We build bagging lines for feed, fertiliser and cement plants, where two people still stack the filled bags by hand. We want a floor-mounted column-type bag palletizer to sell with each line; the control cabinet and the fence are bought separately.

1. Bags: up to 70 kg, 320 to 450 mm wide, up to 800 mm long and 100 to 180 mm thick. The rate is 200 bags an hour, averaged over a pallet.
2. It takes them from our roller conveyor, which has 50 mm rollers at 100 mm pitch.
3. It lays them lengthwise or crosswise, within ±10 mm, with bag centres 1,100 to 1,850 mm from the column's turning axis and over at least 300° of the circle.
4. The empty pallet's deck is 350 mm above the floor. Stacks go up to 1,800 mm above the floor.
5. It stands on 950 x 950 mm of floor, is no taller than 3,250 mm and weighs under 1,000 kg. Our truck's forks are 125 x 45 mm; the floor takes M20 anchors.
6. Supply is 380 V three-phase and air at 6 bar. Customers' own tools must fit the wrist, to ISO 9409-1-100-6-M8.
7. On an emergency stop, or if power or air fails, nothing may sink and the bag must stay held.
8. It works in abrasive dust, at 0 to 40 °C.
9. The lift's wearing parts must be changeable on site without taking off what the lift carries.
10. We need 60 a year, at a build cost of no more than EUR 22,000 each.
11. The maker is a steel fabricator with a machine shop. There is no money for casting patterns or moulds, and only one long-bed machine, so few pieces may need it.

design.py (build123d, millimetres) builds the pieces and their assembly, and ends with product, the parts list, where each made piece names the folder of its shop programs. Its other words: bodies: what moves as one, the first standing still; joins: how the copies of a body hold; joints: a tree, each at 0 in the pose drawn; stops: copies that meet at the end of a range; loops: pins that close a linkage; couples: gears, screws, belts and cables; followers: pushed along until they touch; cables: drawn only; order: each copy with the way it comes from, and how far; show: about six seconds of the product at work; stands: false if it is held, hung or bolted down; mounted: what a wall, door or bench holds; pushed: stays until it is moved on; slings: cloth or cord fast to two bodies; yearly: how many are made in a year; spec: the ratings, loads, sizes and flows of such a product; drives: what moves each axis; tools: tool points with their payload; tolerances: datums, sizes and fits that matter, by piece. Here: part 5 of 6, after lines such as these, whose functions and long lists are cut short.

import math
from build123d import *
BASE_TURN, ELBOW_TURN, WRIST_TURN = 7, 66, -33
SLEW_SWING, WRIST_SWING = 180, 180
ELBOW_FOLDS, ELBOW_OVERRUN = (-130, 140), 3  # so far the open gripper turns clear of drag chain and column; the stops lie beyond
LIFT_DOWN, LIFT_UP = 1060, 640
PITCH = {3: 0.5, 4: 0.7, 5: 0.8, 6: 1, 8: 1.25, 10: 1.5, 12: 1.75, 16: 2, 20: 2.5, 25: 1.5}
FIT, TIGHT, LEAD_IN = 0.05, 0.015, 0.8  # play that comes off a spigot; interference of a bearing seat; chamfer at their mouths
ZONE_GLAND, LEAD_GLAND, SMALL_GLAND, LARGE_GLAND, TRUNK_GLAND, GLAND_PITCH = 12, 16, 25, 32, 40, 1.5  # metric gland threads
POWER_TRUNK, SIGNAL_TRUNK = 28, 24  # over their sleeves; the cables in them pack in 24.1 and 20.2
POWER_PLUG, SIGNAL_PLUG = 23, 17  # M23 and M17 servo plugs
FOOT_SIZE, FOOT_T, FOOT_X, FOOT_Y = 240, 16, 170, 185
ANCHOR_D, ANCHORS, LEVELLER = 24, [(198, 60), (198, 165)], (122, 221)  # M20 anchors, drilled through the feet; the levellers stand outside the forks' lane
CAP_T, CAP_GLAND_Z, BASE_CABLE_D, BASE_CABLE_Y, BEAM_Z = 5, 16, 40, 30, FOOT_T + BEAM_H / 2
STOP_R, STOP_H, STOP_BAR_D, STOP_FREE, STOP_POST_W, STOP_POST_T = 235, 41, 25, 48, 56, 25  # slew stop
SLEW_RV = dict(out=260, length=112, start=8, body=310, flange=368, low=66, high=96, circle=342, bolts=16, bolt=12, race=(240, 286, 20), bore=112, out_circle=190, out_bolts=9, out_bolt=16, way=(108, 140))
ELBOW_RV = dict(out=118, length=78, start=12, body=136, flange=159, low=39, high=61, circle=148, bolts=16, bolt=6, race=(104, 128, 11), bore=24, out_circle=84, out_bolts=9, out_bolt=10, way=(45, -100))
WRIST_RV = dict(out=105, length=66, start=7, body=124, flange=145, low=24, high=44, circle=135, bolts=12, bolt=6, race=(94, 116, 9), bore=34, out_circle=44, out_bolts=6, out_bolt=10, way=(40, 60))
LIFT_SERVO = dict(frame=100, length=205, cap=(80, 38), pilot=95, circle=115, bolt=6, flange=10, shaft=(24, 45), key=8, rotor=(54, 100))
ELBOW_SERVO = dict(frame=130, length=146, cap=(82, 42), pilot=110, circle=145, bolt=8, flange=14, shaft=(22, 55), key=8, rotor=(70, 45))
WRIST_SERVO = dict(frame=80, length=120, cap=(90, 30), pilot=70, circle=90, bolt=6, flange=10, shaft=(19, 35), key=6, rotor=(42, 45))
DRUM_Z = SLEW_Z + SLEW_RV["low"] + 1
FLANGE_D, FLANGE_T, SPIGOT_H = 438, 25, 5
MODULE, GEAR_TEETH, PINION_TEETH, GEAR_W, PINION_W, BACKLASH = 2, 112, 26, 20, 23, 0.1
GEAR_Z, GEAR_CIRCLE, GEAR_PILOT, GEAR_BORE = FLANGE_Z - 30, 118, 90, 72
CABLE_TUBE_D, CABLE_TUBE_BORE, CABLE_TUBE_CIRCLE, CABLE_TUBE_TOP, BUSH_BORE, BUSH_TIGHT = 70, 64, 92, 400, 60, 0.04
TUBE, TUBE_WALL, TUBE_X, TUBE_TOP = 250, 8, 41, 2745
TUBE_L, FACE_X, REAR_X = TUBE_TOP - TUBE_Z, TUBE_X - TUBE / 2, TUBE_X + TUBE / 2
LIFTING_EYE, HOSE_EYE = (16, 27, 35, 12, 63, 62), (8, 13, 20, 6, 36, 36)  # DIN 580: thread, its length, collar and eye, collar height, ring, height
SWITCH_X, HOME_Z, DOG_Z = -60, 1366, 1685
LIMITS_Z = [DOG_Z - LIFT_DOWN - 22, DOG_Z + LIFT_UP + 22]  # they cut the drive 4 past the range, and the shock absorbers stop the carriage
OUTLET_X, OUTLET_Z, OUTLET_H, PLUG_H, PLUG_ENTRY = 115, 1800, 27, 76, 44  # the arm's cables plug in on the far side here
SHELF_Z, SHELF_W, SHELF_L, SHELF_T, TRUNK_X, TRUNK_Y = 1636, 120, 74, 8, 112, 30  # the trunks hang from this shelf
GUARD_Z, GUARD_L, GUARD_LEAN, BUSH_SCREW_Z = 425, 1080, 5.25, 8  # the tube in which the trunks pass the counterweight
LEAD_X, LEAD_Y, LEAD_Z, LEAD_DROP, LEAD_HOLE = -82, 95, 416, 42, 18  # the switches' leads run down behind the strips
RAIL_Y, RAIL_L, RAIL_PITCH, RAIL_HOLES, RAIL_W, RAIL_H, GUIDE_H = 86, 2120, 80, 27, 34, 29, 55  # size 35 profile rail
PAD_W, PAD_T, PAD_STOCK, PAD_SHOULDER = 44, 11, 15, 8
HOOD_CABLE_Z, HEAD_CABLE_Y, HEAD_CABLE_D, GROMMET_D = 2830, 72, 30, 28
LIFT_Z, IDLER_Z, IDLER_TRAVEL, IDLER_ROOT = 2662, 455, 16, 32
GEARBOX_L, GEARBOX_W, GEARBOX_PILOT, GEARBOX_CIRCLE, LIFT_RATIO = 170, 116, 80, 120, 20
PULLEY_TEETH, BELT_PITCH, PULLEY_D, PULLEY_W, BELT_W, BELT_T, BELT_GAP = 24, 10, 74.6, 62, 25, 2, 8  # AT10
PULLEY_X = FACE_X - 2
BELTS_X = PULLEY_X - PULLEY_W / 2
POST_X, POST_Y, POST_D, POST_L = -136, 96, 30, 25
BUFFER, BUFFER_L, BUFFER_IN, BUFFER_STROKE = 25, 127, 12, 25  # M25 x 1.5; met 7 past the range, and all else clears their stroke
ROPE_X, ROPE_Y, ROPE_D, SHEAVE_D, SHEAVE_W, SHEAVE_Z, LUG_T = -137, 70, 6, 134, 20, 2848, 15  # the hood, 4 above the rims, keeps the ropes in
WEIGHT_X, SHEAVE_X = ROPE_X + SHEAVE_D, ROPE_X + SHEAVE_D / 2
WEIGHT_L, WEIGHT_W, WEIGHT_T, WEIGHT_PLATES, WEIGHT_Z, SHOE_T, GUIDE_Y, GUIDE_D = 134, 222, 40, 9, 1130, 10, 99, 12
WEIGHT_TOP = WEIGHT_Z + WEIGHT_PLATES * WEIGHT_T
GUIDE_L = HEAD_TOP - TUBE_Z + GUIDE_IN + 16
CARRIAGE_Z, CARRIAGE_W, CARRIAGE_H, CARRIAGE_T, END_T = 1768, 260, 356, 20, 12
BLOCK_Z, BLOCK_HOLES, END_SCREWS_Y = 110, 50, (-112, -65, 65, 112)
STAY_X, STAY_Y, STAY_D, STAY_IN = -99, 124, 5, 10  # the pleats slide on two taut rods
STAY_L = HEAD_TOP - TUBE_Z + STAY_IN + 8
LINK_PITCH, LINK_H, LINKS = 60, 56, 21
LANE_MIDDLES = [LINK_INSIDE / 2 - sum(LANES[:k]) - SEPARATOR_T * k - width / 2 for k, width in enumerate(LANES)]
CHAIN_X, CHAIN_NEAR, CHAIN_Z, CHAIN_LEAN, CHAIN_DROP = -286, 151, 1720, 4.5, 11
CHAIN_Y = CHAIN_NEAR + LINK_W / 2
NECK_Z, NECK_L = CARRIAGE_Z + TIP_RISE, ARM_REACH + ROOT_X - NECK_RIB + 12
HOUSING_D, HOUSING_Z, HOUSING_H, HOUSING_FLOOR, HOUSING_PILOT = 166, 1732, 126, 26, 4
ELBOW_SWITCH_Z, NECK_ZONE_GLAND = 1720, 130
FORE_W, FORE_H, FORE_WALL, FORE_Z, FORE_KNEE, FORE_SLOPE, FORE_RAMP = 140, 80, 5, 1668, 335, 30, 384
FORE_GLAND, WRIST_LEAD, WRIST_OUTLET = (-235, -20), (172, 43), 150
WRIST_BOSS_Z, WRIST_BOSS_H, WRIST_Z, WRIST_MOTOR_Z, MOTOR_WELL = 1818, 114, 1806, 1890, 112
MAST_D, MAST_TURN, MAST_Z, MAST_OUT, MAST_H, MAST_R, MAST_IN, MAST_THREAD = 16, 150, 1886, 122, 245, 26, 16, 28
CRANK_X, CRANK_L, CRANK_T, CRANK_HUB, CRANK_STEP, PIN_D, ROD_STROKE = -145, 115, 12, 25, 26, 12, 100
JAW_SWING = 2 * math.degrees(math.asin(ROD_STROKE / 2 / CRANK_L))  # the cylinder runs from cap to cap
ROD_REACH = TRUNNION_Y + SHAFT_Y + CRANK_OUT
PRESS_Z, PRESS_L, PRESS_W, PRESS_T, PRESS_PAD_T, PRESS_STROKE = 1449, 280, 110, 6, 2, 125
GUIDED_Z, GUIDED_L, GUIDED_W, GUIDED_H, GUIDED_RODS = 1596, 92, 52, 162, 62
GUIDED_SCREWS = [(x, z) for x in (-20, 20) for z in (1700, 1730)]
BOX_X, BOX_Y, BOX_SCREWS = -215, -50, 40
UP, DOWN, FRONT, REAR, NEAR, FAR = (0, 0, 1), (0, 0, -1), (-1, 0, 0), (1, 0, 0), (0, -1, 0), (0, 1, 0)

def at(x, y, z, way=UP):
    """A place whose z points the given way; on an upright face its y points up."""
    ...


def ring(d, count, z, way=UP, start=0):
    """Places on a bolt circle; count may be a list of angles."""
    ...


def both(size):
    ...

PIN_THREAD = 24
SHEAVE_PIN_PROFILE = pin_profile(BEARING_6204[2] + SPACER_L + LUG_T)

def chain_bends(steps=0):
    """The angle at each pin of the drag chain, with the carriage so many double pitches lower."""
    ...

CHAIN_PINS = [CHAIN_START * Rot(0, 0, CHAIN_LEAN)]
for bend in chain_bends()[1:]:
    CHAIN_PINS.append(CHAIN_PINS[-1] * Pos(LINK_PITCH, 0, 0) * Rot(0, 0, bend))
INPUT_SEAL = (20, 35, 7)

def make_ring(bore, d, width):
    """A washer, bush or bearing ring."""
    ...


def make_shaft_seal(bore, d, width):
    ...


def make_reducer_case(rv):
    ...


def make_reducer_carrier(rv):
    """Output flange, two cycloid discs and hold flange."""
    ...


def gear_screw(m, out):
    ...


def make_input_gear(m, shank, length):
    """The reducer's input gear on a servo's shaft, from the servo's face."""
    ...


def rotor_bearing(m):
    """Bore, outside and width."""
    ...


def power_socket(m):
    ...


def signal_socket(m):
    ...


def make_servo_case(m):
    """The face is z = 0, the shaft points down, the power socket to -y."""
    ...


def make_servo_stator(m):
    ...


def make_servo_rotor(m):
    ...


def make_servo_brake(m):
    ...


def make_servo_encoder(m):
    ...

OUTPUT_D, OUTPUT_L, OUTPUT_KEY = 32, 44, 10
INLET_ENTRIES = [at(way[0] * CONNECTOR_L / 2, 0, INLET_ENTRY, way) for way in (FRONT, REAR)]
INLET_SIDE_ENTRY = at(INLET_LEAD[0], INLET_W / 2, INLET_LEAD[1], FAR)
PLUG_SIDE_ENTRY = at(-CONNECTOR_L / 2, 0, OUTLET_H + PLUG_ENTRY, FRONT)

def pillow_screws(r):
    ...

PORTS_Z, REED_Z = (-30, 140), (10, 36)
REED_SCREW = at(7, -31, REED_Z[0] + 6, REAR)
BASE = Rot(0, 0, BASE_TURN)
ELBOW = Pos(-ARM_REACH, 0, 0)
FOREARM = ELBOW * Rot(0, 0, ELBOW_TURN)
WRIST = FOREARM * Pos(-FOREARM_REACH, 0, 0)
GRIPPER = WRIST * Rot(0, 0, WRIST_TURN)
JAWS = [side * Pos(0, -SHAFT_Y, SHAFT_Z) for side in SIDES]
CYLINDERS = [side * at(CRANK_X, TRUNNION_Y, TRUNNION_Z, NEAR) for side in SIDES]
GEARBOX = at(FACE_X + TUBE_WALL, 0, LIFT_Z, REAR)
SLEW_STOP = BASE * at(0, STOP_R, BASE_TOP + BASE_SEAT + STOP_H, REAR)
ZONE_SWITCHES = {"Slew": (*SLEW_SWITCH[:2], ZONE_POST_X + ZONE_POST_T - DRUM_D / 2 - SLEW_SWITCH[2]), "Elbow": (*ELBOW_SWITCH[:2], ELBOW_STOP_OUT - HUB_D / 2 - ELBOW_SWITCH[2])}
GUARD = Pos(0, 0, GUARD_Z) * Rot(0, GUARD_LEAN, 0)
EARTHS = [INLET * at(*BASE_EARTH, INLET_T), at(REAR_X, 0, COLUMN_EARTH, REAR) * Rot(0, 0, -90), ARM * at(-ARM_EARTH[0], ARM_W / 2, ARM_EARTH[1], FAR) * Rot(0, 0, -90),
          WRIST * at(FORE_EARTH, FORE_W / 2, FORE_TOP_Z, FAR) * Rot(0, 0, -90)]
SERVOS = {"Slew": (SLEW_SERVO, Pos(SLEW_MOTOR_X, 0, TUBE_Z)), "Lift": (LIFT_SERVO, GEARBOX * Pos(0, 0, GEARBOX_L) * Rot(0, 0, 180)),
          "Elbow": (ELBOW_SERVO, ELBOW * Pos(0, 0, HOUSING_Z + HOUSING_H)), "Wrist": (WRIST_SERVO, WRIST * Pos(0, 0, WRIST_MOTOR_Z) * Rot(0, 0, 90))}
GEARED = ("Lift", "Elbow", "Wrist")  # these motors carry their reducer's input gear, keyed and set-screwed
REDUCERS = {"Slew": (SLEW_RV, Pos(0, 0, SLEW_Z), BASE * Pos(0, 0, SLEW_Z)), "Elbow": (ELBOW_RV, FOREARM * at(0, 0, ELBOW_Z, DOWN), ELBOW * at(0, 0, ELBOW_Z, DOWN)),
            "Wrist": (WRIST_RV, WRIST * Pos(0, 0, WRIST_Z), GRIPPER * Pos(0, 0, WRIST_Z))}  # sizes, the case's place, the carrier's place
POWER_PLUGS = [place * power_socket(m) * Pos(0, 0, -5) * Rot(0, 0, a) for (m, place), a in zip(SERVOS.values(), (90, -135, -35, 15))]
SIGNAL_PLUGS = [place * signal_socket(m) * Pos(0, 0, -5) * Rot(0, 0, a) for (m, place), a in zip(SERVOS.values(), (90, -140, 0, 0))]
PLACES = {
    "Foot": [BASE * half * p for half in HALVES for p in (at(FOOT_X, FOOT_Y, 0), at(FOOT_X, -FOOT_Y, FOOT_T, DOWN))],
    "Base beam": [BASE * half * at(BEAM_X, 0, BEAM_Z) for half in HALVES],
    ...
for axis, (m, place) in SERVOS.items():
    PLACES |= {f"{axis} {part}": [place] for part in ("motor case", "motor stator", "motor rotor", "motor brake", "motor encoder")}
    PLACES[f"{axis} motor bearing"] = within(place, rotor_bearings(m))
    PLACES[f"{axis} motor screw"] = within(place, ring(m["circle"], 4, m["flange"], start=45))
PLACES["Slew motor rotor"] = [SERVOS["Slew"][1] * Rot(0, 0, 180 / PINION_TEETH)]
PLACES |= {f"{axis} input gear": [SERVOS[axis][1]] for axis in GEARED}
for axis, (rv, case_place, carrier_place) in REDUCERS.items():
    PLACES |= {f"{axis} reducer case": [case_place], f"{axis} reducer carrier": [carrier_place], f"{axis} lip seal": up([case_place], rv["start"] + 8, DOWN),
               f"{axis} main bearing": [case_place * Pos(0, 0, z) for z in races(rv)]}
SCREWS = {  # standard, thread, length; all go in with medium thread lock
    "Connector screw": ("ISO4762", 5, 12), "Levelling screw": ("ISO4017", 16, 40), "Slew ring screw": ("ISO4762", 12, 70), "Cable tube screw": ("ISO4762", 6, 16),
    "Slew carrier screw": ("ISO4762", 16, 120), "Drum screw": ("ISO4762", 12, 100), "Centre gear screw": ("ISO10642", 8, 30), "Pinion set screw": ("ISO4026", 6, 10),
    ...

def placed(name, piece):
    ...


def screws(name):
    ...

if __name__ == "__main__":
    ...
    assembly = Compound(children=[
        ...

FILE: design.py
        *placed("Lift motor bearing", make_ring(*rotor_bearing(LIFT_SERVO))),  # Lift motor bearing
        *screws("Lift motor screw"),  # Lift motor screw
        *placed("Elbow motor case", make_servo_case(ELBOW_SERVO)),  # Elbow motor case
        *placed("Elbow motor stator", make_servo_stator(ELBOW_SERVO)),  # Elbow motor stator
        *placed("Elbow motor rotor", make_servo_rotor(ELBOW_SERVO)),  # Elbow motor rotor
        *placed("Elbow motor brake", make_servo_brake(ELBOW_SERVO)),  # Elbow motor brake
        *placed("Elbow motor encoder", make_servo_encoder(ELBOW_SERVO)),  # Elbow motor encoder
        *placed("Elbow motor bearing", make_ring(*rotor_bearing(ELBOW_SERVO))),  # Elbow motor bearing
        *screws("Elbow motor screw"),  # Elbow motor screw
        *placed("Wrist motor case", make_servo_case(WRIST_SERVO)),  # Wrist motor case
        *placed("Wrist motor stator", make_servo_stator(WRIST_SERVO)),  # Wrist motor stator
        *placed("Wrist motor rotor", make_servo_rotor(WRIST_SERVO)),  # Wrist motor rotor
        *placed("Wrist motor brake", make_servo_brake(WRIST_SERVO)),  # Wrist motor brake
        *placed("Wrist motor encoder", make_servo_encoder(WRIST_SERVO)),  # Wrist motor encoder
        *placed("Wrist motor bearing", make_ring(*rotor_bearing(WRIST_SERVO))),  # Wrist motor bearing
        *screws("Wrist motor screw"),  # Wrist motor screw
        *placed("Lift input gear", make_input_gear(LIFT_SERVO, 24, GEARBOX_L - 76)),  # Lift input gear
        *placed("Elbow input gear", make_input_gear(ELBOW_SERVO, INPUT_SEAL[0], 200)),  # Elbow input gear
        *placed("Wrist input gear", make_input_gear(WRIST_SERVO, 18, 57)),  # Wrist input gear
        *placed("Slew reducer case", make_reducer_case(SLEW_RV)),  # Slew reducer case
        *placed("Slew reducer carrier", make_reducer_carrier(SLEW_RV)),  # Slew reducer carrier
        *placed("Slew lip seal", make_shaft_seal(SLEW_RV["out"] - FIT, SLEW_RV["race"][1], 7)),  # Slew lip seal
        *placed("Slew main bearing", make_ring(*SLEW_RV["race"])),  # Slew main bearing
        *placed("Elbow reducer case", make_reducer_case(ELBOW_RV)),  # Elbow reducer case
        *placed("Elbow reducer carrier", make_reducer_carrier(ELBOW_RV)),  # Elbow reducer carrier
        *placed("Elbow lip seal", make_shaft_seal(ELBOW_RV["out"] - FIT, ELBOW_RV["race"][1], 7)),  # Elbow lip seal
        *placed("Elbow main bearing", make_ring(*ELBOW_RV["race"])),  # Elbow main bearing
        *placed("Wrist reducer case", make_reducer_case(WRIST_RV)),  # Wrist reducer case
        *placed("Wrist reducer carrier", make_reducer_carrier(WRIST_RV)),  # Wrist reducer carrier
        *placed("Wrist lip seal", make_shaft_seal(WRIST_RV["out"] - FIT, WRIST_RV["race"][1], 7)),  # Wrist lip seal
        *placed("Wrist main bearing", make_ring(*WRIST_RV["race"])),  # Wrist main bearing
    ])


# ================================================================ the product
ORANGE, GREY, DARK, BLACK, RED = "#f5a81c paint", "#7c7e8e paint", "#484950 paint", "#26262b paint", "#c0283c paint"
S235, S355, DC01, C45, CRMO, ALU, ALU_SHEET, INOX = "mild steel S235", "structural steel S355", "steel DC01", "steel C45", "alloy steel 42CrMo4", "aluminium 6061-T6", "aluminium 5052-H32", "stainless steel 304"


def every(*names):
    return [f"{name}-{k + 1}" for name in names for k in range(len(PLACES[name]))]


def some(name, *numbers):
    return [f"{name}-{k}" for k in numbers]


def half_of(side, *names):
    """The copies on the near (1) or far (2) side."""
    return [c for name in names for c in every(name)[(side - 1) * len(PLACES[name]) // 2:side * len(PLACES[name]) // 2]]


def made(material, finish, *names):
    return {name: {"folder": name.lower().replace(" ", "_"), "material": material, "finish": finish} for name in names}


def unit(name, material, finish, grams, threads=()):
    return {"bought": name, "material": material, "finish": finish, "grams": grams, **({"threads": list(threads)} if threads else {})}


def spot(frame, *point):
    return [round(v, 3) for v in (frame * Pos(*point)).position]


def heading(frame, way=UP):
    return [round(v, 6) + 0.0 for v in ((frame * Pos(*way)).position - frame.position).normalized()]


def threads(places, d, depth, male=False, pitch=None):
    return [{"male": male, "d": d, "pitch": pitch or PITCH[d], "from": spot(p, 0, 0, 0), "to": spot(p, 0, 0, -depth)} for p in places]


def stud(d, length, pitch=None):
    return threads([Pos()], d, length, True, pitch)


def servo(axis, name, kg, cap=BLACK):
    shares = {"case": ("aluminium", BLACK, 0.22), "stator": ("electrical steel", "copper", 0.38), "rotor": ("steel", "bright steel", 0.22), "brake": ("steel", "blackened steel", 0.12), "encoder": ("aluminium", cap, 0.03),
              "bearing": ("bearing steel", "bright steel", 0.015)}
    m = SERVOS[axis][0]
    sockets = {"case": threads([power_socket(m)], POWER_PLUG, 7, True, 1), "encoder": threads([signal_socket(m)], SIGNAL_PLUG, 7, True, 1)}
    return {f"{axis} motor {part}": unit(name, material, finish, round(1000 * kg * share), sockets.get(part, ())) for part, (material, finish, share) in shares.items()}


def reducer(axis, name, kg, gear, gear_grams, gear_threads=()):
    rv = REDUCERS[axis][0]
    output = () if rv is SLEW_RV else threads(ring(rv["out_circle"], rv["out_bolts"], 0, DOWN), rv["out_bolt"], 22)
    return {f"{axis} reducer case": unit(name, "steel", "blackened steel", round(330 * kg)), f"{axis} reducer carrier": unit(name, "steel", "blackened steel", round(580 * kg), output),
            f"{axis} main bearing": unit(name, "bearing steel", "bright steel", round(42 * kg)), f"{axis} lip seal": unit(name, "rubber NBR", "black rubber", round(5 * kg)),
            gear: unit(name, "steel", "bright steel", gear_grams, gear_threads)}


GEARBOX_NAME = "planetary gearbox size 120, 20 to 1, 260 N m, 32 mm shaft on taper roller bearings, 9 kN radial"
RAIL_NAME = "profile rail 35, 2120 long, with two standard carriages, 49.5 kN"
CHAIN_NAME = "drag chain, 46 x 75 inside, pitch 60, with six locking separators a link and end brackets"
PILLOW_NAME = "cast pedestal bearing, size 204, bore 20, with set-screw insert, 12.8 kN"
CYLINDER_NAME = "round air cylinder 50 x 100 with trunnions, rod clevis, pilot check valves and reed switch, 1178 N at 6 bar"
GUIDED_NAME = "guided air cylinder 40 x 125 with pilot check valves and reed switch, 754 N at 6 bar"
CONNECTOR_NAME = "modular heavy-duty connector, size 24B, six screened modules: power 500 V 40 A, signals and air"
VALVE_NAME = "pneumatic solenoid valve 5/3 with sprung, vented middle position, G3/8, two coils 24 V DC 3 W, with push-in fittings"
PIECES = {
    **made(S235, DARK, "Foot", "Base beam", "Beam cap", "Inlet cap", "Base web", "Fork pocket", "Gusset", "Inlet plate", "Base plate", "Slew ring", "Nut ring", "Slew drum", "Column flange",
           "Weight plate", "Head plate", "Sheave lug", "Zone post"),
    **made(S355, GREY, "Column tube", "Rail pad", "Plain rail pad"),
    **made(S355, DARK, "Stop post", "Buffer post"),
    **made(S355, "blackened steel", "Idler pin", "Tension block", "Tension bar", "Stop slider"),
    **made(S235, GREY, "Head bar", "Eye boss", "Column lug", "Carriage plate", "Carriage end", "Carriage side", "Harness hatch", "Harness shelf", "Trunk guard", "Guard web"),
    **made(DC01, GREY, "Near strip", "Far strip"),
    **made(DC01, DARK, "Drip rim"),
    **made(DC01, ORANGE, "Hood wrap", "Hood side", "Plain hood side", "Rear cover"),
    **made(S235, ORANGE, "Arm flange", "Near shell", "Far shell", "Mid rib", "Neck rib", "Tip rib", "Arm lug", "Elbow lid", "Elbow stop", "Elbow stop plate", "Elbow lug"),
    **made(S355, ORANGE, "Arm neck", "Elbow housing", "Elbow hub", "Forearm root", "Forearm ramp", "Forearm tip", "Wrist housing"),
    **made(CRMO, "oiled steel", "Centre gear", "Slew pinion"),
    **made(CRMO, "blackened steel", "Stop bar"),
    **made(C45, "oiled steel", "Guide rod"),
    **made(C45, "blackened steel", "Sheave pin", "Idler pulley", "Rope sheave", "Spacer ring", "Idler sleeve", "Pulley cap", "Belt anchor", "Cable tube", "Tool flange", "Jaw shaft", "Centring ring"),
    **made(S235, BLACK, "Gripper frame", "Sensor flag", "Trunnion stand", "Sensor post"),
    **made(S355, BLACK, "Jaw crank"),
    **made(ALU, "aluminium", "Gripper plate", "Gripper pillar", "Rack bar", "Press stand"),
    **made(ALU, RED, "Jaw lever"),
    **made(ALU_SHEET, "aluminium", "Press plate", "Valve bracket"),
    **made(INOX, "stainless steel", "Zero mark", "Hub mark", "Finger", "Bellows rod"),
    **made(S235, "zinc steel", "Switch dog", "Belt clamp"),
    **made(S355, "zinc steel", "Hose mast"),
    **made("acetal (POM)", "white plastic", "Weight shoe", "Cable bush"),
    **made("rubber NBR", "black rubber", "Lid gasket", "Press pad"),
    **{name: {"bought": f"{standard} M{d}x{length}", **({"finish": "blackened steel"} if standard == "ISO4762" else {})} for name, (standard, d, length) in SCREWS.items()},
    **{name: {"bought": f"ISO4032 M{d}"} for name, d in (("Levelling nut", 16), ("Axle nut", 16), ("Tie nut", 10), ("Rope nut", 10), ("Bellows rod nut", STAY_D), ("Guide rod nut", 12), ("Eye nut", 8), ("Valve nut", 4))},
    "Mast nut": {"bought": "ISO4035 M16"},
    "Axle washer": {"bought": "ISO7089 M16"}, "Arm dowel": {"bought": "ISO2338 10x30"}, "Tool dowel": {"bought": "ISO2338 8x20"}, "Pin clip": {"bought": "DIN6799 9"},
    "Bearing inner ring": {"bought": "BEARING 6204"}, "Bearing outer ring": {"bought": "BEARING 6204"},
    "Idler bearing inner ring": {"bought": "BEARING 6205"}, "Idler bearing outer ring": {"bought": "BEARING 6205"},
    **{f"Gear bearing {part} ring": unit("sealed ball bearing 61816-2RS, 80 x 100 x 10", "bearing steel", "bright steel", 75) for part in ("inner", "outer")},
    **servo("Slew", "AC servo motor 380 V 2 kW, 9.55 N m, 2000 rpm, 17-bit absolute encoder, brake 16 N m, with oil seal", 9.5),
    **servo("Lift", "AC servo motor 380 V 2.5 kW, 7.96 N m, 3000 rpm, 17-bit absolute encoder, brake 10 N m", 7.6, RED),
    **servo("Elbow", "AC servo motor 380 V 1.5 kW, 4.8 N m, 3000 rpm, 17-bit absolute encoder, brake 8 N m", 6.8),
    **servo("Wrist", "AC servo motor 380 V 0.75 kW, 2.4 N m, 3000 rpm, 17-bit absolute encoder, brake 3.2 N m", 2.9),
    **reducer("Slew", "hollow cycloidal reducer with output seal, size 200C, 34.86 to 1, 1960 N m, tilting moment 8820 N m", 55.6, "Slew input sleeve", 2900, threads(ring(GEAR_CIRCLE, 6, 0), 8, 14)),
    **reducer("Elbow", "cycloidal reducer with output seal, size 42N, 125 to 1 at the case, 412 N m, tilting moment 1660 N m", 6.3, "Elbow input gear", 620),
    **reducer("Wrist", "cycloidal reducer with output seal, size 20E, 57 to 1, 167 N m, tilting moment 882 N m", 4.7, "Wrist input gear", 200),
    "Lift gearbox case": unit(GEARBOX_NAME, "steel", BLACK, 5600, threads(ring(GEARBOX_CIRCLE, 4, 0, DOWN, 45), 8, 18) + threads(ring(LIFT_SERVO["circle"], 4, GEARBOX_L, start=45), LIFT_SERVO["bolt"], 16)),
    "Lift gearbox output": unit(GEARBOX_NAME, "steel", "bright steel", 2400, threads([at(0, 0, PULLEY_X - FACE_X - TUBE_WALL - OUTPUT_L, DOWN)], 10, 24)),
    "Lift input gear": unit(GEARBOX_NAME, "steel", "bright steel", 300),
    "Drive pulley": unit("flanged timing pulley AT10, 24 teeth, 59 wide, bore 32, keyway", "steel", "blackened steel", 1400),
    "Lift belt": {**unit("timing belt AT10, 25 wide, steel cords, open, 4640 long", "TPU", "white plastic", 730), "flexible": True},
    "Rail": unit(RAIL_NAME, "bearing steel", "ground steel", 13360),
    "Guide block": unit(RAIL_NAME, "bearing steel", "ground steel", 1450, threads([at(x, y, GUIDE_H) for x in both(BLOCK_HOLES / 2) for y in both(BLOCK_HOLES / 2)], 8, 12)),
    "Rope socket": unit("swaged socket for 6 mm wire rope, inside thread M10", "stainless steel", "stainless steel", 60, threads([at(0, 0, 0, DOWN)], 10, 28)),
    "Rope adjuster": unit("rigging screw M10 with lock nuts and swage stud for 6 mm wire rope, 30 of take-up", "stainless steel", "stainless steel", 120, threads([at(0, 0, 0, DOWN)], 10, 34)),
    "Buffer": unit("hydraulic shock absorber with buffer cap, M25 x 1.5, stroke 25, 135 J", "steel", "blackened steel", 280, threads([at(0, 0, 60)], BUFFER, 60 + BUFFER_IN, True)),
    "Buffer nut": unit("lock nut M25 x 1.5", "steel", "blackened steel", 18, threads([at(0, 0, 8)], BUFFER, 8)),
    "Slew buffer": unit("polyurethane buffer ring 63 x 25 x 63, 92 Shore A", "TPU", "black rubber", 200),
    "Elbow buffer": unit("polyurethane block buffer 40 x 20 x 35 on a steel foot, 90 Shore A", "TPU", "#d9902a rubber", 45),
    **{f"{axis} zone switch": unit(f"inductive proximity switch M{d} x 1 x {length}, flush, range 3 mm, 24 V PNP", "brass", "nickel", round(d * d * length / 200), stud(d, reach, 1))
       for axis, (d, length, reach) in ZONE_SWITCHES.items()},
    "Parking pin": unit("socket pin 16 x 150 with knob, hardened stainless steel 1.4542", "stainless steel", "stainless steel", 340),
    "Idler washer": unit("hardened shaft end washer 10.5 x 32 x 4", "steel", "blackened steel", 22),
    **{name: unit("pleated way bellows of coated fabric, 266 x 82, 56 pleats 20 deep with eyelets, 85 to 1900 long", "fabric", "#303034 fabric", 900) for name in ("Lower bellows", "Upper bellows")},
    **{f"Drag chain {part}": unit(CHAIN_NAME, "PA6-GF30", "black plastic", 102) for part in ("moving end", "link", "fixed end")},
    "Cable tube seal": unit("shaft seal 70 x 100 x 10", "rubber NBR", "black rubber", 50),
    "Elbow input seal": unit("shaft seal 20 x 35 x 7", "rubber NBR", "black rubber", 8),
    "Wrist input seal": unit("shaft seal 33 x 52 x 6", "rubber NBR", "black rubber", 13),
    "Lifting eye": unit("lifting eye M16 to DIN 580, 350 kg sideways", "steel", DARK, 280, stud(*LIFTING_EYE[:2])),  # for the column; the whole robot goes by its fork pockets
    "Hose eye": unit("eye bolt M8", "steel", "zinc steel", 48, stud(*HOSE_EYE[:2])),
    "Lift proximity switch": unit("inductive proximity switch, block 36 x 36 x 14, 24 V PNP", "PBT", "white plastic", 45),
    "Shut sensor": unit("inductive proximity switch M12, 24 V PNP", "brass", "nickel", 25, threads([at(0, 0, 0)], 12, 20, True, 1)),
    "Bag sensor": unit("photoelectric sensor, diffuse, 24 V PNP", "ABS", "#30343a plastic", 60, threads([at(0, y, 0, DOWN) for y in both(16)], 4, 8)),
    "Hood grommet": unit("rubber grommet 22 x 28 x 2", "rubber", "black rubber", 3),
    "Base grommet": unit("rubber grommet 34 x 40 x 6", "rubber", "black rubber", 6),

    "Lead grommet": unit("push-in sleeve grommet 12 x 18 x 10", "rubber", "black rubber", 3),
    "Large gland": unit("conduit gland M32 x 1.5", "PA6", "black plastic", 22, stud(LARGE_GLAND, 8, GLAND_PITCH)),
    "Small gland": unit("conduit gland M25 x 1.5", "PA6", "black plastic", 14, stud(SMALL_GLAND, 8, GLAND_PITCH)),
    "Trunk gland": unit("cable gland M40 x 1.5 for 22 to 32 mm, or with a multi-hole insert", "PA6", "black plastic", 45, stud(TRUNK_GLAND, 8, GLAND_PITCH)),
    "Lead gland": unit("brass cable gland M16 x 1.5 for 4.5 to 10 mm, or with a two-hole insert", "brass", "nickel", 22, stud(LEAD_GLAND, 8, GLAND_PITCH)),
    "Zone gland": unit("brass cable gland M12 x 1.5 for 3 to 6.5 mm", "brass", "nickel", 13, stud(ZONE_GLAND, 8, GLAND_PITCH)),
    "Cable tie": {**unit("cable tie 4.8 x 160", "PA6", "black plastic", 0.9), "flexible": True},
    "Earth lug": unit("crimped earth lug for M5, 4 to 6 mm2", "copper", "tin", 2),
    "Earth lock washer": unit("toothed lock washer DIN 6798 A 5.3", "spring steel", "zinc steel", 0.3),
    "Tube clip": unit("P-clip for 8 mm tube", "PA6", "black plastic", 0.5),
    "Grease nipple": unit("grease nipple M8 x 1.25", "steel", "zinc steel", 5, stud(8, 6)),
    "Base connector": unit(f"{CONNECTOR_NAME}; surface housing", "aluminium", DARK, 900, threads(INLET_ENTRIES, TRUNK_GLAND, 10, pitch=GLAND_PITCH) + threads([INLET_SIDE_ENTRY], LEAD_GLAND, 10, pitch=GLAND_PITCH)),
    "Arm connector": unit(f"{CONNECTOR_NAME}; bulkhead housing and hood", "aluminium", DARK, 450),
    "Arm plug": unit(f"{CONNECTOR_NAME}; bulkhead housing and hood", "aluminium", DARK, 550, threads([PLUG_SIDE_ENTRY], TRUNK_GLAND, 10, pitch=GLAND_PITCH)),
    "Power plug": unit("keyed angle plug M23, 8 poles, 630 V 30 A", "zinc", BLACK, 110, threads([at(0, 0, 0, DOWN)], POWER_PLUG, 5, pitch=1)),
    "Encoder plug": unit("keyed angle plug M17, 8 poles, 60 V 3 A", "zinc", BLACK, 50, threads([at(0, 0, 0, DOWN)], SIGNAL_PLUG, 5, pitch=1)),
    "Pillow block housing": unit(PILLOW_NAME, "cast iron", "#37423c paint", 588),
    "Pillow block inner ring": unit(PILLOW_NAME, "bearing steel", "bright steel", 72, threads(pillow_screws(14.1), 6, 4.1, pitch=0.75)),
    "Pillow set screw": unit(PILLOW_NAME, "steel", "blackened steel", 0.7, stud(6, 4, 0.75)),
    **{name: unit("heavy washer DIN 7349, 10.5 x 25 x 4", "steel", "zinc steel", 13) for name in ("Pillow washer", "Pillar washer")},
    "Shaft key": unit("parallel key DIN 6885 A 6 x 6 x 25", "steel", "bright steel", 7),
    "Crank key": unit("parallel key DIN 6885 A 6 x 6 x 32", "steel", "bright steel", 9),
    "Trunnion bush": unit("wrapped bush 12 x 14 x 12", "bronze", "bronze", 4),
    "Cylinder barrel": unit(CYLINDER_NAME, "aluminium", "aluminium", 950),
    "Reed switch": unit(CYLINDER_NAME, "PBT", "black plastic", 15, threads([REED_SCREW * Pos(0, 0, -3)], 3, 8)),
    "Cylinder rod": unit(CYLINDER_NAME, "steel", "chrome", 560),
    "Clevis pin": unit("clevis pin 12 x 29 with clip groove", "steel", "zinc steel", 30),
    "Press cylinder body": unit(GUIDED_NAME, "aluminium", "aluminium", 1480, threads([at(x, GUIDED_W / 2, z - GUIDED_Z, FAR) for x, z in GUIDED_SCREWS], 6, 12)),
    "Press cylinder rods": unit(GUIDED_NAME, "steel", "chrome", 950, threads([at(x, y, 0, DOWN) for x in both(16) for y in both(12)], 6, 14)),
    "Valve body": unit(VALVE_NAME, "aluminium", "aluminium", 300),
    "Valve coil": unit(VALVE_NAME, "PA6", "#30343e plastic", 90),
    "Silencer": unit("sintered silencer G1/4", "brass", "brass", 14, stud(13.157, 7, 1.337)),
    "Junction box": unit("terminal box IP65, 12 terminals, 24 V 4 A, with air bulkhead", "aluminium", "#9a9896 paint", 220, threads([at(0, y, 0, DOWN) for y in both(BOX_SCREWS / 2)], 4, 10)),
}
PIECES["Valve body"]["threads"] = threads([at(25, y, 0, REAR) for y in both(29)], 13.157, 8, pitch=1.337)
PIECES["Foot"]["threads"] = threads([at(*LEVELLER, FOOT_T)], 16, FOOT_T)
PIECES["Wrist housing"]["threads"] = threads([Rot(0, 0, MAST_TURN) * at(HOUSING_D / 2, 0, MAST_Z - WRIST_BOSS_Z, REAR)], MAST_D, MAST_IN + 3)
PIECES["Buffer post"]["threads"] = threads([at(0, 0, POST_L)], BUFFER, POST_L)
PIECES["Column flange"]["threads"] = threads([at(POST_X, y, FLANGE_T) for y in both(POST_Y)], BUFFER, BUFFER_IN + 2)
PIECES["Bellows rod"]["threads"] = threads([at(0, 0, 0, DOWN), at(0, 0, STAY_L)], STAY_D, 20, True)
PIECES["Guide rod"]["threads"] = threads([at(0, 0, 0, DOWN), at(0, 0, GUIDE_L)], GUIDE_D, 30, True)
PIECES["Hose mast"]["threads"] = threads([at(HOUSING_D / 2 - MAST_IN, 0, 0, FRONT)], MAST_D, MAST_THREAD, True)
for axis in GEARED:
    PIECES[f"{axis} input gear"]["threads"] = threads([gear_screw(SERVOS[axis][0], 7)], 6, 7)
PIECES["Sheave pin"]["threads"] = threads([at(0, 0, SHEAVE_PIN_PROFILE[0][1], DOWN)], 16, PIN_THREAD - 4, True)


def motor_body(axis):
    return every(*(f"{axis} motor {part}" for part in ("case", "stator", "bearing", "brake", "encoder")))


def reducer_body(axis):
    return every(f"{axis} reducer case", f"{axis} main bearing", f"{axis} lip seal")


JAW_PIECES = ("Jaw shaft", "Pillow block inner ring", "Pillow set screw", "Shaft key", "Crank key", "Jaw lever", "Jaw crank", "Sensor flag", "Hub set screw", "Lever pinch screw", "Crank pinch screw",
              "Rack bar", "Upper bar screw", "Lower bar screw", "Finger", "Finger screw")
SIDE_NAMES = {1: "near", 2: "far"}
BODIES = {
    "base": every("Base plate"),
    "stop slider": every("Stop slider"),
    "column": every("Column tube", "Nut ring", "Slew drum", "Drum screw", "Gear bearing outer ring", "Cable tube seal", "Column flange", "Column screw", "Rail pad", "Rail", "Rail screw", "Head bar", "Head plate",
                    "Head screw", "Eye boss", "Lifting eye", "Column lug", "Near strip", "Far strip", "Strip screw", "Lift proximity switch", "Switch screw", "Hood wrap", "Hood side", "Hood screw", "Hood grommet",
                    "Rear cover", "Cover screw", "Buffer post", "Buffer", "Lift gearbox case", "Gearbox screw", "Lift belt", "Idler pin", "Idler sleeve", "Spacer ring", "Bearing inner ring", "Axle washer", "Axle nut",
                    "Tension block", "Tension screw", "Sheave lug", "Sheave pin", "Guide rod", "Guide rod nut", "Lower bellows", "Upper bellows", "Drag chain fixed end", "Slew motor screw", "Lift motor screw",
                    "Harness hatch", "Harness shelf", "Hatch screw", "Arm connector", "Lead grommet", "Plain rail pad", "Buffer nut", "Idler bearing inner ring", "Idler washer", "Idler screw", "Tension bar",
                    "Tension lock screw", "Bellows rod", "Bellows rod nut", "Trunk guard", "Guard web", "Guard screw", "Arm plug", "Arm connector screw", "Plain hood side", "Drip rim", "Rim screw")
    + some("Slew grease plug", 2) + some("Cable bush", 3, 4) + some("Bush set screw", 1, 2) + some("Trunk gland", 5, 6, 7)
    + reducer_body("Slew") + motor_body("Slew") + motor_body("Lift") + some("Chain screw", 3, 4) + some("Large gland", 3) + some("Power plug", 1, 2) + some("Encoder plug", 1, 2),
    "centre gear": every("Centre gear", "Slew input sleeve", "Centre gear screw", "Gear bearing inner ring"),
    "slew rotor": every("Slew motor rotor", "Slew pinion", "Pinion set screw"),
    "drive pulley": every("Lift gearbox output", "Drive pulley", "Pulley cap", "Pulley screw"),
    "lift rotor": every("Lift motor rotor", "Lift input gear") + some("Input gear set screw", 1),
    "idler": every("Idler pulley", "Idler bearing outer ring"),
    **{f"{name} sheave": [f"Rope sheave-{k}", f"Bearing outer ring-{k}"] for k, name in SIDE_NAMES.items()},
    "counterweight": every("Weight plate", "Weight shoe", "Tie rod", "Tie nut", "Rope socket"),
    "carriage": every("Carriage plate", "Guide block", "Block screw", "Belt anchor", "Anchor screw", "Belt clamp", "Belt clamp screw", "Carriage end", "Carriage end screw", "Carriage side", "Carriage side screw", "Switch dog",
                      "Dog screw", "Rope screw", "Drag chain moving end", "Arm flange", "Arm screw", "Arm dowel", "Near shell", "Far shell", "Mid rib", "Neck rib", "Tip rib", "Arm lug", "Hose eye", "Eye nut", "Arm neck",
                      "Elbow housing", "Elbow input seal", "Elbow carrier screw", "Elbow reducer carrier", "Elbow motor screw", "Elbow stop", "Elbow stop plate", "Elbow zone switch", "Rope nut", "Rope adjuster")
    + motor_body("Elbow") + some("Hub grease plug", 1) + some("Chain screw", 1, 2) + some("Mark screw", 1, 2) + some("Small gland", 1, 2) + some("Lead gland", 2, 3)
    + ["Zone gland-1", "Zero mark-1", "Large gland-1", "Power plug-3", "Encoder plug-3"],
    "elbow rotor": every("Elbow motor rotor", "Elbow input gear") + some("Input gear set screw", 2),
    "forearm": every("Forearm root", "Elbow hub", "Elbow case screw", "Lid gasket", "Elbow lid", "Lid screw", "Elbow lug", "Wrist input seal", "Forearm ramp", "Forearm tip", "Wrist housing", "Wrist case screw", "Hose mast", "Mast nut",
                     "Cable tie", "Wrist motor screw", "Elbow buffer", "Elbow buffer screw", "Hub mark") + reducer_body("Elbow") + reducer_body("Wrist") + motor_body("Wrist")
    + some("Mark screw", 3, 4, 5, 6) + some("Small gland", 3, 4) + ["Grease nipple-1", "Hub grease plug-2", "Zero mark-2", "Large gland-2", "Power plug-4", "Encoder plug-4"],
    "wrist rotor": every("Wrist motor rotor", "Wrist input gear") + some("Input gear set screw", 3),
    "gripper": every("Gripper frame", "Wrist reducer carrier", "Tool flange", "Wrist carrier screw", "Tool dowel", "Centring ring", "Gripper plate", "Tool screw", "Gripper pillar", "Pillar top screw", "Pillar foot screw",
                     "Pillow block housing", "Pillow washer", "Pillow screw", "Trunnion stand", "Trunnion bush", "Stand screw", "Shut sensor", "Press stand", "Press cylinder body", "Press cylinder screw",
                     "Valve bracket", "Valve bracket screw", "Valve body", "Valve coil", "Silencer", "Valve screw", "Valve nut", "Junction box", "Junction box screw", "Tube clip", "Tube clip screw",
                     "Pillar washer", "Sensor post") + some("Grease nipple", 2),
    **{f"{name} jaw": half_of(k, *JAW_PIECES) for k, name in SIDE_NAMES.items()},
    **{f"{name} barrel": half_of(k, "Cylinder barrel", "Reed switch", "Reed band screw") for k, name in SIDE_NAMES.items()},
    **{f"{name} rod": half_of(k, "Cylinder rod", "Clevis pin", "Pin clip") for k, name in SIDE_NAMES.items()},
    "press": every("Press cylinder rods", "Press plate", "Press pad", "Press plate screw", "Bag sensor", "Bag sensor screw"),
    **{f"link {k + 1}": [f"Drag chain link-{k + 1}"] for k in range(LINKS)},
}
for k, body in enumerate(("base", "column", "carriage", "forearm"), 1):
    BODIES[body] += [f"Earth lug-{k}", f"Earth lock washer-{k}", f"Earth screw-{k}"]


def joined(how, one, *others):
    return [[one, other, how] for other in others]


# The joint faces and threads of the three grease rooms get liquid sealant
# The gear bearing's outer ring has a standing load and slides in its seat, so the column lifts off it
# Welds are MAG, TIG on the hood. Seals, bushes and dowels are sold oversize for their holes and drawn at the nominal size
JOINS = [
    *joined("weld", "Base beam-1", "Base plate-1", "Foot-1", "Foot-2", "Gusset-1", "Gusset-2", "Inlet cap-1", "Inlet cap-2", "Base web-1", "Inlet plate-1"),
    *joined("weld", "Base beam-2", "Base plate-1", "Foot-3", "Foot-4", "Gusset-3", "Gusset-4", "Beam cap-1", "Beam cap-2", "Base web-1"),
    *joined("weld", "Foot-1", "Gusset-2", "Fork pocket-2"), *joined("weld", "Foot-2", "Gusset-1", "Fork pocket-1"),
    *joined("weld", "Foot-3", "Gusset-4", "Fork pocket-1"), *joined("weld", "Foot-4", "Gusset-3", "Fork pocket-2"),
    *joined("weld", "Column tube-1", *every("Column flange", "Rail pad", "Plain rail pad", "Head bar", "Eye boss", "Column lug", "Harness shelf")),
    *joined("weld", "Head plate-1", *every("Sheave lug", "Buffer post")), *joined("weld", "Hood wrap-1", *every("Hood side", "Plain hood side")),
    *joined("weld", "Near shell-1", *every("Mid rib", "Neck rib", "Tip rib", "Far shell", "Arm flange")), *joined("weld", "Far shell-1", *every("Tip rib", "Arm flange", "Arm lug", "Eye nut")),
    *joined("weld", "Arm neck-1", *every("Neck rib", "Tip rib", "Elbow housing")), *joined("weld", "Elbow stop plate-1", "Elbow housing-1", "Elbow stop-1"), *joined("weld", "Elbow lug-1", "Elbow hub-1"),
    *joined("weld", "Base plate-1", *every("Stop post", "Zone post")), *joined("weld", "Tension block-1", "Idler pin-1"), *joined("weld", "Trunk guard-1", "Guard web-1"),
    *[[post, buffer, "glue"] for post, buffer in zip(every("Stop post"), every("Slew buffer"))], *joined("glue", "Press plate-1", "Press pad-1"),
    *joined("press", "Cable tube-1", *some("Cable bush", 1, 2)), *joined("press", "Column tube-1", *every("Lead grommet")), *joined("press", "Wrist housing-1", "Wrist input seal-1"),
    *joined("press", "Trunk guard-1", *some("Cable bush", 3, 4)), *joined("rests", "Parking pin-1", "Base plate-1"),
    *[join for k in SIDE_NAMES for join in joined("clamp", f"Jaw shaft-{k}", *half_of(k, "Jaw lever", "Jaw crank"))],
    *joined("weld", "Forearm root-1", "Elbow hub-1", "Forearm ramp-1"), *joined("weld", "Forearm tip-1", "Forearm ramp-1", "Wrist housing-1"),
    *joined("press", "Column flange-1", "Cable tube seal-1"), *joined("press", "Centre gear-1", "Gear bearing inner ring-1"),
    *joined("press", "Idler pulley-1", *every("Idler bearing outer ring")), *[[f"Rope sheave-{k}", f"Bearing outer ring-{k}", "press"] for k in SIDE_NAMES],
    *joined("press", "Carriage plate-1", *every("Arm dowel")), *joined("press", "Tool flange-1", "Tool dowel-1"), *joined("press", "Elbow housing-1", "Elbow input seal-1"),
    *[[stand, bush, "press"] for stand, bush in zip(every("Trunnion stand"), every("Trunnion bush"))],
    *[[barrel, switch, "clamp"] for barrel, switch in zip(every("Cylinder barrel"), every("Reed switch"))],
    *joined("tie", "Hose mast-1", *every("Cable tie")),
    *joined("glue", "Lower bellows-1", "Column flange-1", "Carriage end-2"), *joined("glue", "Upper bellows-1", "Head plate-1", "Carriage end-1"),  # stuck-on hook-and-loop tape, which peels open for service
]


def hinge(name, on, moves, frame, way=UP, **more):
    return {"name": name, "type": "hinge", "on": on, "moves": moves, "at": spot(frame, 0, 0, 0), "axis": heading(frame, way), **more}


def slide(name, on, moves, frame, low, high):
    return {**hinge(name, on, moves, frame), "type": "slide", "range": [low, high]}


JOINTS = [
    hinge("slew", "base", "column", at(0, 0, DRUM_Z), range=[BASE_TURN - SLEW_SWING, BASE_TURN + SLEW_SWING]),
    slide("lift", "column", "carriage", at(FACE_X - PAD_T - RAIL_H, 0, CARRIAGE_Z), -LIFT_DOWN, LIFT_UP),
    hinge("elbow", "carriage", "forearm", ELBOW * at(0, 0, HOUSING_Z), range=[angle - ELBOW_TURN for angle in ELBOW_FOLDS]),
    hinge("wrist", "forearm", "gripper", WRIST * at(0, 0, WRIST_BOSS_Z), range=[-WRIST_SWING - WRIST_TURN, WRIST_SWING - WRIST_TURN]),
    *[hinge(f"{name} jaw", "gripper", f"{name} jaw", JAWS[k - 1], FRONT, range=[0, round(JAW_SWING, 2)]) for k, name in SIDE_NAMES.items()],
    *[hinge(f"{name} trunnion", "gripper", f"{name} barrel", CYLINDERS[k - 1], REAR) for k, name in SIDE_NAMES.items()],
    *[slide(f"{name} rod", f"{name} barrel", f"{name} rod", CYLINDERS[k - 1] * Pos(0, 0, 140), -ROD_STROKE, 0) for k, name in SIDE_NAMES.items()],
    slide("press", "gripper", "press", GRIPPER * at(0, 0, GUIDED_Z), 0, PRESS_STROKE),
    slide("counterweight", "column", "counterweight", at(WEIGHT_X, 0, WEIGHT_TOP), -LIFT_UP, LIFT_DOWN),
    slide("slew stop", "base", "stop slider", SLEW_STOP, -STOP_FREE, STOP_FREE),
    hinge("centre gear", "column", "centre gear", at(0, 0, GEAR_Z)),
    hinge("slew rotor", "column", "slew rotor", SERVOS["Slew"][1]),
    hinge("drive pulley", "column", "drive pulley", GEARBOX),
    hinge("lift rotor", "column", "lift rotor", SERVOS["Lift"][1]),
    hinge("idler", "column", "idler", at(BELTS_X, 0, IDLER_Z, REAR)),
    hinge("elbow rotor", "carriage", "elbow rotor", SERVOS["Elbow"][1]),
    hinge("wrist rotor", "forearm", "wrist rotor", SERVOS["Wrist"][1]),
    *[hinge(f"{name} sheave", "column", f"{name} sheave", PLACES["Rope sheave"][k - 1]) for k, name in SIDE_NAMES.items()],
    *[hinge(f"link {k + 1}", f"link {k}" if k else "carriage", f"link {k + 1}", CHAIN_PINS[k], limp=True, range=[-10 - bend, 46 - bend]) for k, bend in enumerate(chain_bends()[:-1])],
]
LOOPS = [
    *[{"between": [f"{name} rod", f"{name} jaw"], "at": spot(CYLINDERS[k - 1], 0, 0, ROD_REACH), "axis": heading(CYLINDERS[k - 1], REAR)} for k, name in SIDE_NAMES.items()],
    {"between": [f"link {LINKS}", "column"], "at": spot(CHAIN_PINS[-1], 0, 0, 0), "axis": list(NEAR)},
]
COUPLES = [
    {"follows": "centre gear", "drive": "slew", "ratio": -34.86, "between": ["Slew input sleeve-1", "Slew reducer carrier-1"], "unit": True},
    {"follows": "slew rotor", "drive": "centre gear", "ratio": -GEAR_TEETH / PINION_TEETH, "between": ["Slew pinion-1", "Centre gear-1"]},
    {"follows": "drive pulley", "drive": "lift", "ratio": 360 / (PULLEY_TEETH * BELT_PITCH), "between": ["Drive pulley-1", "Belt clamp-1"], "belt": "Lift belt-1"},
    {"follows": "idler", "drive": "drive pulley", "between": ["Idler pulley-1", "Drive pulley-1"], "belt": "Lift belt-2"},
    {"follows": "lift rotor", "drive": "drive pulley", "ratio": LIFT_RATIO, "between": ["Lift input gear-1", "Lift gearbox output-1"], "unit": True},
    {"follows": "counterweight", "drive": "lift", "ratio": -1, "cable": True},
    *[{"follows": f"{name} sheave", "drive": "lift", "ratio": round(way * 360 / (math.pi * SHEAVE_D), 3), "cable": True} for name, way in (("near", -1), ("far", 1))],
    {"follows": "elbow rotor", "drive": "elbow", "ratio": -125, "between": ["Elbow input gear-1", "Elbow reducer case-1"], "unit": True},  # the carrier stands, the case is the output
    {"follows": "wrist rotor", "drive": "wrist", "ratio": 57, "between": ["Wrist input gear-1", "Wrist reducer carrier-1"], "unit": True},
]
DRIVES = [
    {"joint": "slew", "by": ["Slew motor stator-1", "Slew motor rotor-1"], "rated": 1150, "peak": 3400, "speed": 80, "brake": True},
    {"joint": "lift", "by": ["Lift motor stator-1", "Lift motor rotor-1"], "rated": 3800, "peak": 4400, "speed": 600, "brake": True},  # the drive limits the peak to what the belts' teeth bear
    {"joint": "elbow", "by": ["Elbow motor stator-1", "Elbow motor rotor-1"], "rated": 412, "peak": 1029, "speed": 144, "brake": True},
    {"joint": "wrist", "by": ["Wrist motor stator-1", "Wrist motor rotor-1"], "rated": 105, "peak": 320, "speed": 315, "brake": True},
    *[{"joint": f"{name} rod", "by": [f"Cylinder barrel-{k}", f"Cylinder rod-{k}"], "rated": 1050, "peak": 1178, "speed": 250} for k, name in SIDE_NAMES.items()],
    {"joint": "press", "by": ["Press cylinder body-1", "Press cylinder rods-1"], "rated": 640, "peak": 754, "speed": 300},
]


def via(body, frame, *stations):
    """Points of a cable on one body: x, y, z and the way that it runs there."""
    return [[body, spot(frame, *s[:3]), heading(frame, s[3])] for s in stations]


def cable(d, finish, *runs):
    return {"d": d, "finish": finish, "through": [point for run in runs for point in run]}


def into_plug(body, place, d):
    return via(body, place, (1.4 * d, 0, 0.85 * d, FRONT))


def through_gland(body, name, number, way):
    return via(body, PLACES[name][number - 1], *[(0, 0, z, way) for z in (-8, 26)][::way[2]])


# Supply, all from the cabinet through the base connector. The cabinet has the isolator, a 16 A breaker for each drive, the 24 V fuses and the air's dump valve;
# its stop button and safety relay cut the drives and drop the brakes. The robot works behind a fence; cabinet and fence are left out.
#   Four servo drives on 380 V: slew 6 A (18 peak), lift 8 A (24), elbow 4.5 A (14), wrist 2.2 A (7). Each feeds its motor's encoder with 5 V, 0.1 A.
#   24 V, 5 A: four brakes of 0.5 to 0.9 A on the drives' brake relays; four valve coils of 0.13 A on PLC outputs;
#   home and limit switches, shut sensors, reed switches and bag sensor on PLC inputs; the slew's and the elbow's zone switch on the safety relay's speed monitor.
#   While a zone switch is off (its recess, or a broken lead), more than a quarter of that axis's speed cuts the drives and drops the brakes.
#   Air, 6 bar, runs in a tube among the signal wires. With no current the valves spring to their vented middle position;
#   then, as with no air, the pilot check valves on all three cylinders lock them where they stand.
#   The trunks hang from the harness shelf, in the guard and the cable tube, and twist over 1.45 m, 125 degrees a metre. Their sleeves end in its glands; the screened cables run on unbroken.
#   The power trunk: slew and lift motor with brake (11 each), elbow and wrist motor (9 each), the column's and the arm's earth (4 each).
#   The signal trunk: air (8), slew and lift encoder and gripper wires (7 each), elbow encoder (6), three lift switches (4 each), the elbow's zone switch (3).
#   The arm's seven leads end in the arm plug and lie in the drag chain, each in a lane of its own between separators, bent at 8.7 diameters or more.
#   Base, column, inner arm and forearm each have an earth screw on bare metal. A conduit and all that runs in it are one cable here, and the air tubes' tees are left out
HOSE, WRAP, AIR, EARTH = "#3c3c42 rubber", "#77777c plastic", "#d9b648 plastic", "#7fae2a plastic"
WORLD = Pos()
TRUNK_TOP = SHELF_Z + SHELF_T + 26
AROUND_WRIST = Pos(WRIST.position)
CLIMB = (-math.cos(math.radians(FORE_SLOPE)), 0, math.sin(math.radians(FORE_SLOPE)))


def in_chain(z):
    return [point for k in range(LINKS - 1, -1, -1) for point in via(f"link {k + 1}", CHAIN_PINS[k], (LINK_PITCH / 2, 0, z, FRONT))]


def in_forearm(y):
    return via("forearm", FOREARM, (FORE_GLAND[0], y, FORE_Z + 66, DOWN), (FORE_GLAND[0], y, FORE_Z + 32, DOWN), (-290, y, FORE_Z - 12, FRONT), (-420, y, FORE_Z + 49, CLIMB), (-600, y, FORE_Z + 153, CLIMB))


def port(k, end, way):
    return via(f"{SIDE_NAMES[k]} barrel", CYLINDERS[k - 1] * Rot(0, 0, 20), (46, 0, PORTS_Z[end], way))


def from_lug(body, k):
    return via(body, EARTHS[k], (21.8, 0, 3.5, REAR))


def from_switch(body, axis, way):
    _, length, reach = ZONE_SWITCHES[axis]
    return via(body, PLACES[f"{axis} zone switch"][0], (0, 0, length - reach, way))


def on_gripper(*stations):
    return via("gripper", GRIPPER, *stations)


def on_column(*stations):
    return via("column", WORLD, *stations)


def on_arm(*stations):
    return via("carriage", WORLD, *stations)


def trunk(d, side, *outside):
    """The power (-1) or the signal (1) trunk: from the base connector round to its beam, and up through cable tube and guard to the shelf."""
    k, y, inward = (side + 3) // 2, side * (BUSH_BORE - d - 4) / 2, (0, -side, 0)
    return cable(d, HOSE, through_gland("base", "Trunk gland", k, UP), via("base", BASE, *outside), through_gland("base", "Trunk gland", k + 2, DOWN),
                 via("base", BASE, (256, side * 118, 92, inward), (170, side * BASE_CABLE_Y, BEAM_Z, FRONT), (90, y + 8 * side, BEAM_Z - 4, (-1, -0.15 * side, 0)), (0, y, 172, UP), (0, y, 300, UP), (0, y, CABLE_TUBE_TOP, UP)),
                 via("column", GUARD, (0, y, GUARD_L / 2, UP), (0, y, GUARD_L, UP)), through_gland("column", "Trunk gland", k + 4, UP))


def from_trunk(side, x, y):
    """Out of the power (-1) or the signal (1) trunk's gland, so far off its middle."""
    return on_column((TRUNK_X + x, side * TRUNK_Y + y, TRUNK_TOP, UP))


def through_chain(entry, lane):
    """From its hole in the arm plug's gland, across and down through one lane of the drag chain."""
    x, y = CHAIN_PINS[-1].position.X, CHAIN_Y - LANE_MIDDLES[lane]
    return (via("column", PLACES["Trunk gland"][6], (*entry, -10, UP), (*entry, 26, UP)) + on_column(((x + OUTLET_X) / 2, y, 1642, (-1, 0, -0.3)), (x, y, 1570, DOWN))
            + in_chain(LANE_MIDDLES[lane]) + on_arm((CHAIN_X, y, 1770, UP)))


CABLES = [
    *[cable(ROPE_D, "stainless steel", via("carriage", PLACES["Rope adjuster"][k], (0, 0, 92, UP)),
            *[via("column", Pos(SHEAVE_X, y, SHEAVE_Z) * Rot(0, a, 0), (-SHEAVE_D / 2, 0, 0, UP)) for a in range(0, 181, 45)],
            via("counterweight", PLACES["Rope socket"][k], (0, 0, 36, DOWN))) for k, y in enumerate(both(ROPE_Y))],  # counterweight ropes
    trunk(POWER_TRUNK, -1, (366, -212, 90, NEAR), (312, -304, 128, (-0.7, -0.4, 0.6)), (240, -322, 214, (-0.7, -0.1, 0.7)), (120, -330, 285, FRONT), (28, -350, 192, DOWN), (125, -372, 100, REAR)),
    trunk(SIGNAL_TRUNK, 1, (388, 210, 92, (0.4, 1, 0.2)), (424, 300, 172, (-0.1, 0.4, 1)), (335, 350, 262, (-1, 0.4, 0)), (240, 372, 190, (-0.25, 0, -1))),
    cable(11, HOSE, from_trunk(-1, 0, -6.5), on_column((122, -71, TRUNK_TOP + 36, (0.3, -1, 0)), (132, -105, TRUNK_TOP, DOWN), (138, -88, 700, DOWN)), into_plug("column", POWER_PLUGS[0], POWER_PLUG)),  # slew motor and brake
    cable(7, HOSE, from_trunk(1, 1.7, 6.4), on_column((130, 59, TRUNK_TOP + 30, (0.7, 1, 0)), (146, 82, TRUNK_TOP, DOWN), (146, 82, 790, DOWN), (138, -25, 690, NEAR)),
          into_plug("column", SIGNAL_PLUGS[0], SIGNAL_PLUG)),  # slew encoder
    cable(11, HOSE, from_trunk(-1, 0, 6.5), on_column((140, -10, 1900, UP), (OUTLET_X, HEAD_CABLE_Y - 4, 2600, UP), (OUTLET_X, HEAD_CABLE_Y - 4, 2790, UP), (165, HEAD_CABLE_Y - 4, HOOD_CABLE_Z, REAR),
                              (182, HEAD_CABLE_Y - 4, HOOD_CABLE_Z, REAR), (222, 48, 2785, (0.25, -0.25, -1))), into_plug("column", POWER_PLUGS[1], POWER_PLUG)),  # lift motor and brake
    cable(7, HOSE, from_trunk(1, 5.2, -4.1), on_column((145, 30, 1800, UP), (OUTLET_X, HEAD_CABLE_Y + 6, 2600, UP), (OUTLET_X, HEAD_CABLE_Y + 6, 2790, UP), (165, HEAD_CABLE_Y + 6, HOOD_CABLE_Z, REAR),
                             (182, HEAD_CABLE_Y + 6, HOOD_CABLE_Z, REAR), (262, 62, 2785, (0.6, -0.25, -0.7))), into_plug("column", SIGNAL_PLUGS[1], SIGNAL_PLUG)),  # lift encoder
    *[cable(4, HOSE, from_trunk(1, *hole), on_column((98 - 5 * k, 15 + side * 57, TRUNK_TOP + 55 - 10 * k, (0, side, 0)), (92 - 5 * k, side * 113, TRUNK_TOP, DOWN), (92 - 5 * k, side * 113, 480, DOWN),
                                                                    (40, side * 112, LEAD_Z + out - 2, FRONT), (-15, side * 111, LEAD_Z + out - 2, FRONT), (FACE_X + 12, side * LEAD_Y, LEAD_Z + out - 2, FRONT),
                                                                    (FACE_X, side * LEAD_Y, LEAD_Z + out - 2, FRONT), (-99, side * (LEAD_Y + 3), LEAD_Z + out + 18, UP), (-88, side * 112, LEAD_Z + out + 52, (0.3, side * 0.6, 0.7)),
                                                                    (LEAD_X - out, side * 122.6, LEAD_Z + 90, UP), (LEAD_X - out, side * 122.6, z - 90 - 6 * out, UP), (LEAD_X, side * 122.6, z - LEAD_DROP - 24, UP),
                                                                    (LEAD_X, side * 131, z - 18, UP)))
      for k, (side, z, out, hole) in enumerate(zip((-1, 1, 1), (HOME_Z, *LIMITS_Z), (0, 0, 5), ((-7.5, -3), (1.8, 0.6), (-3.8, 7.1))))],  # home and limit switches
    *[cable(d, finish, from_trunk(side, *hole), on_column((OUTLET_X, TUBE / 2 - TUBE_WALL, OUTLET_Z + z, FAR), (OUTLET_X, TUBE / 2, OUTLET_Z + z, FAR)))
      for d, finish, side, hole, z in ((3, HOSE, 1, (-8.6, 0.4), -42), (6, HOSE, 1, (6.7, 2.2), -32), (7, HOSE, 1, (-3.7, 1.6), -18), (8, AIR, 1, (-2.2, -5.7), -4),
                                       (9, HOSE, -1, (-7.5, 0), 14), (9, HOSE, -1, (7.5, 0), 30), (4, EARTH, -1, (-7.5, 6.7), 44))],  # the arm's leads, to the arm connector
    *[cable(d, finish, through_chain(entry, lane), via("carriage", PLACES["Small gland"][0], (*mouth, 26, DOWN)))
      for d, finish, entry, lane, mouth in ((9, HOSE, (0, -10.5), 0, (0, -6)), (7, HOSE, (-9.5, -5), 1, (5.5, 2)), (8, AIR, (10, -3), 2, (-5.5, 2)), (4, EARTH, (0, 0), 3, (2.5, 7.5)))],  # wrist, gripper wires, air, earth
    cable(18, HOSE, through_gland("carriage", "Small gland", 1, DOWN), on_arm((-355, 8, 1838, (-1, 0, -0.3)), (-495, -10, NECK_Z + 8, FRONT), (-825, 0, NECK_Z - 22, FRONT)),
          through_gland("carriage", "Large gland", 1, UP)),  # these four as one bundle, at rest in the arm
    cable(3, HOSE, through_chain((10, 6), 4), via("carriage", PLACES["Small gland"][0], (-2, 9, 26, DOWN), (-2, 9, -8, DOWN)), on_arm((-355, 28, 1842, (-1, 0, -0.3)), (-495, 12, NECK_Z + 14, FRONT)),
          via("carriage", ELBOW, (NECK_ZONE_GLAND + 30, 28, NECK_Z, FRONT)), through_gland("carriage", "Zone gland", 1, UP),
          via("carriage", ELBOW, (105, 104, NECK_Z - 4, FRONT), (0, 87, 1772, FRONT), (-125, 50, 1752, (-1, -0.6, -0.3)), (-166, 5, 1730, (-0.1, -1, -0.5))), from_switch("carriage", "Elbow", DOWN)),  # the elbow's zone switch
    cable(4, HOSE, from_switch("base", "Slew", UP), via("base", PLACES["Lead gland"][0], (-3, 0, 26, DOWN), (-3, 0, -10, DOWN))),  # the slew's zone switch
    *[cable(d, HOSE, through_chain(entry, lane), on_arm((-250 + s, 190 + s, 1826, (0.7, -0.7, 0)), (-228 + s, 122 + s, 1760, DOWN), (-265, 95 + s, 1615, (-0.5, -0.2, -0.8)), (-352, 55 + s, 1565 + s, FRONT)),
            through_gland("carriage", "Lead gland", k, DOWN), on_arm((-430 + 2 * s, 40 + s, 1730, (-0.4, 0, 0.9)), (-495, 25 + s, NECK_Z - 12, FRONT), (-895, 28 + s, NECK_Z - 20, FRONT)),
            via("carriage", PLACES["Small gland"][1], (0, s, -8, UP), (0, s, 26, UP)))
      for d, entry, lane, s, k in ((9, (1, 10.5), 6, 4, 2), (6, (-9, 5), 5, -5, 3))],  # elbow motor and brake; elbow encoder
    cable(14, WRAP, via("carriage", PLACES["Small gland"][1], (0, 0, 26, UP)), on_arm((-990, -35, 1912, (-0.8, -0.6, 0)), (-1050, -80, 1925, (-0.8, -0.2, 0.5))),
          into_plug("carriage", POWER_PLUGS[2], POWER_PLUG)),  # the motor's cable in its wrap
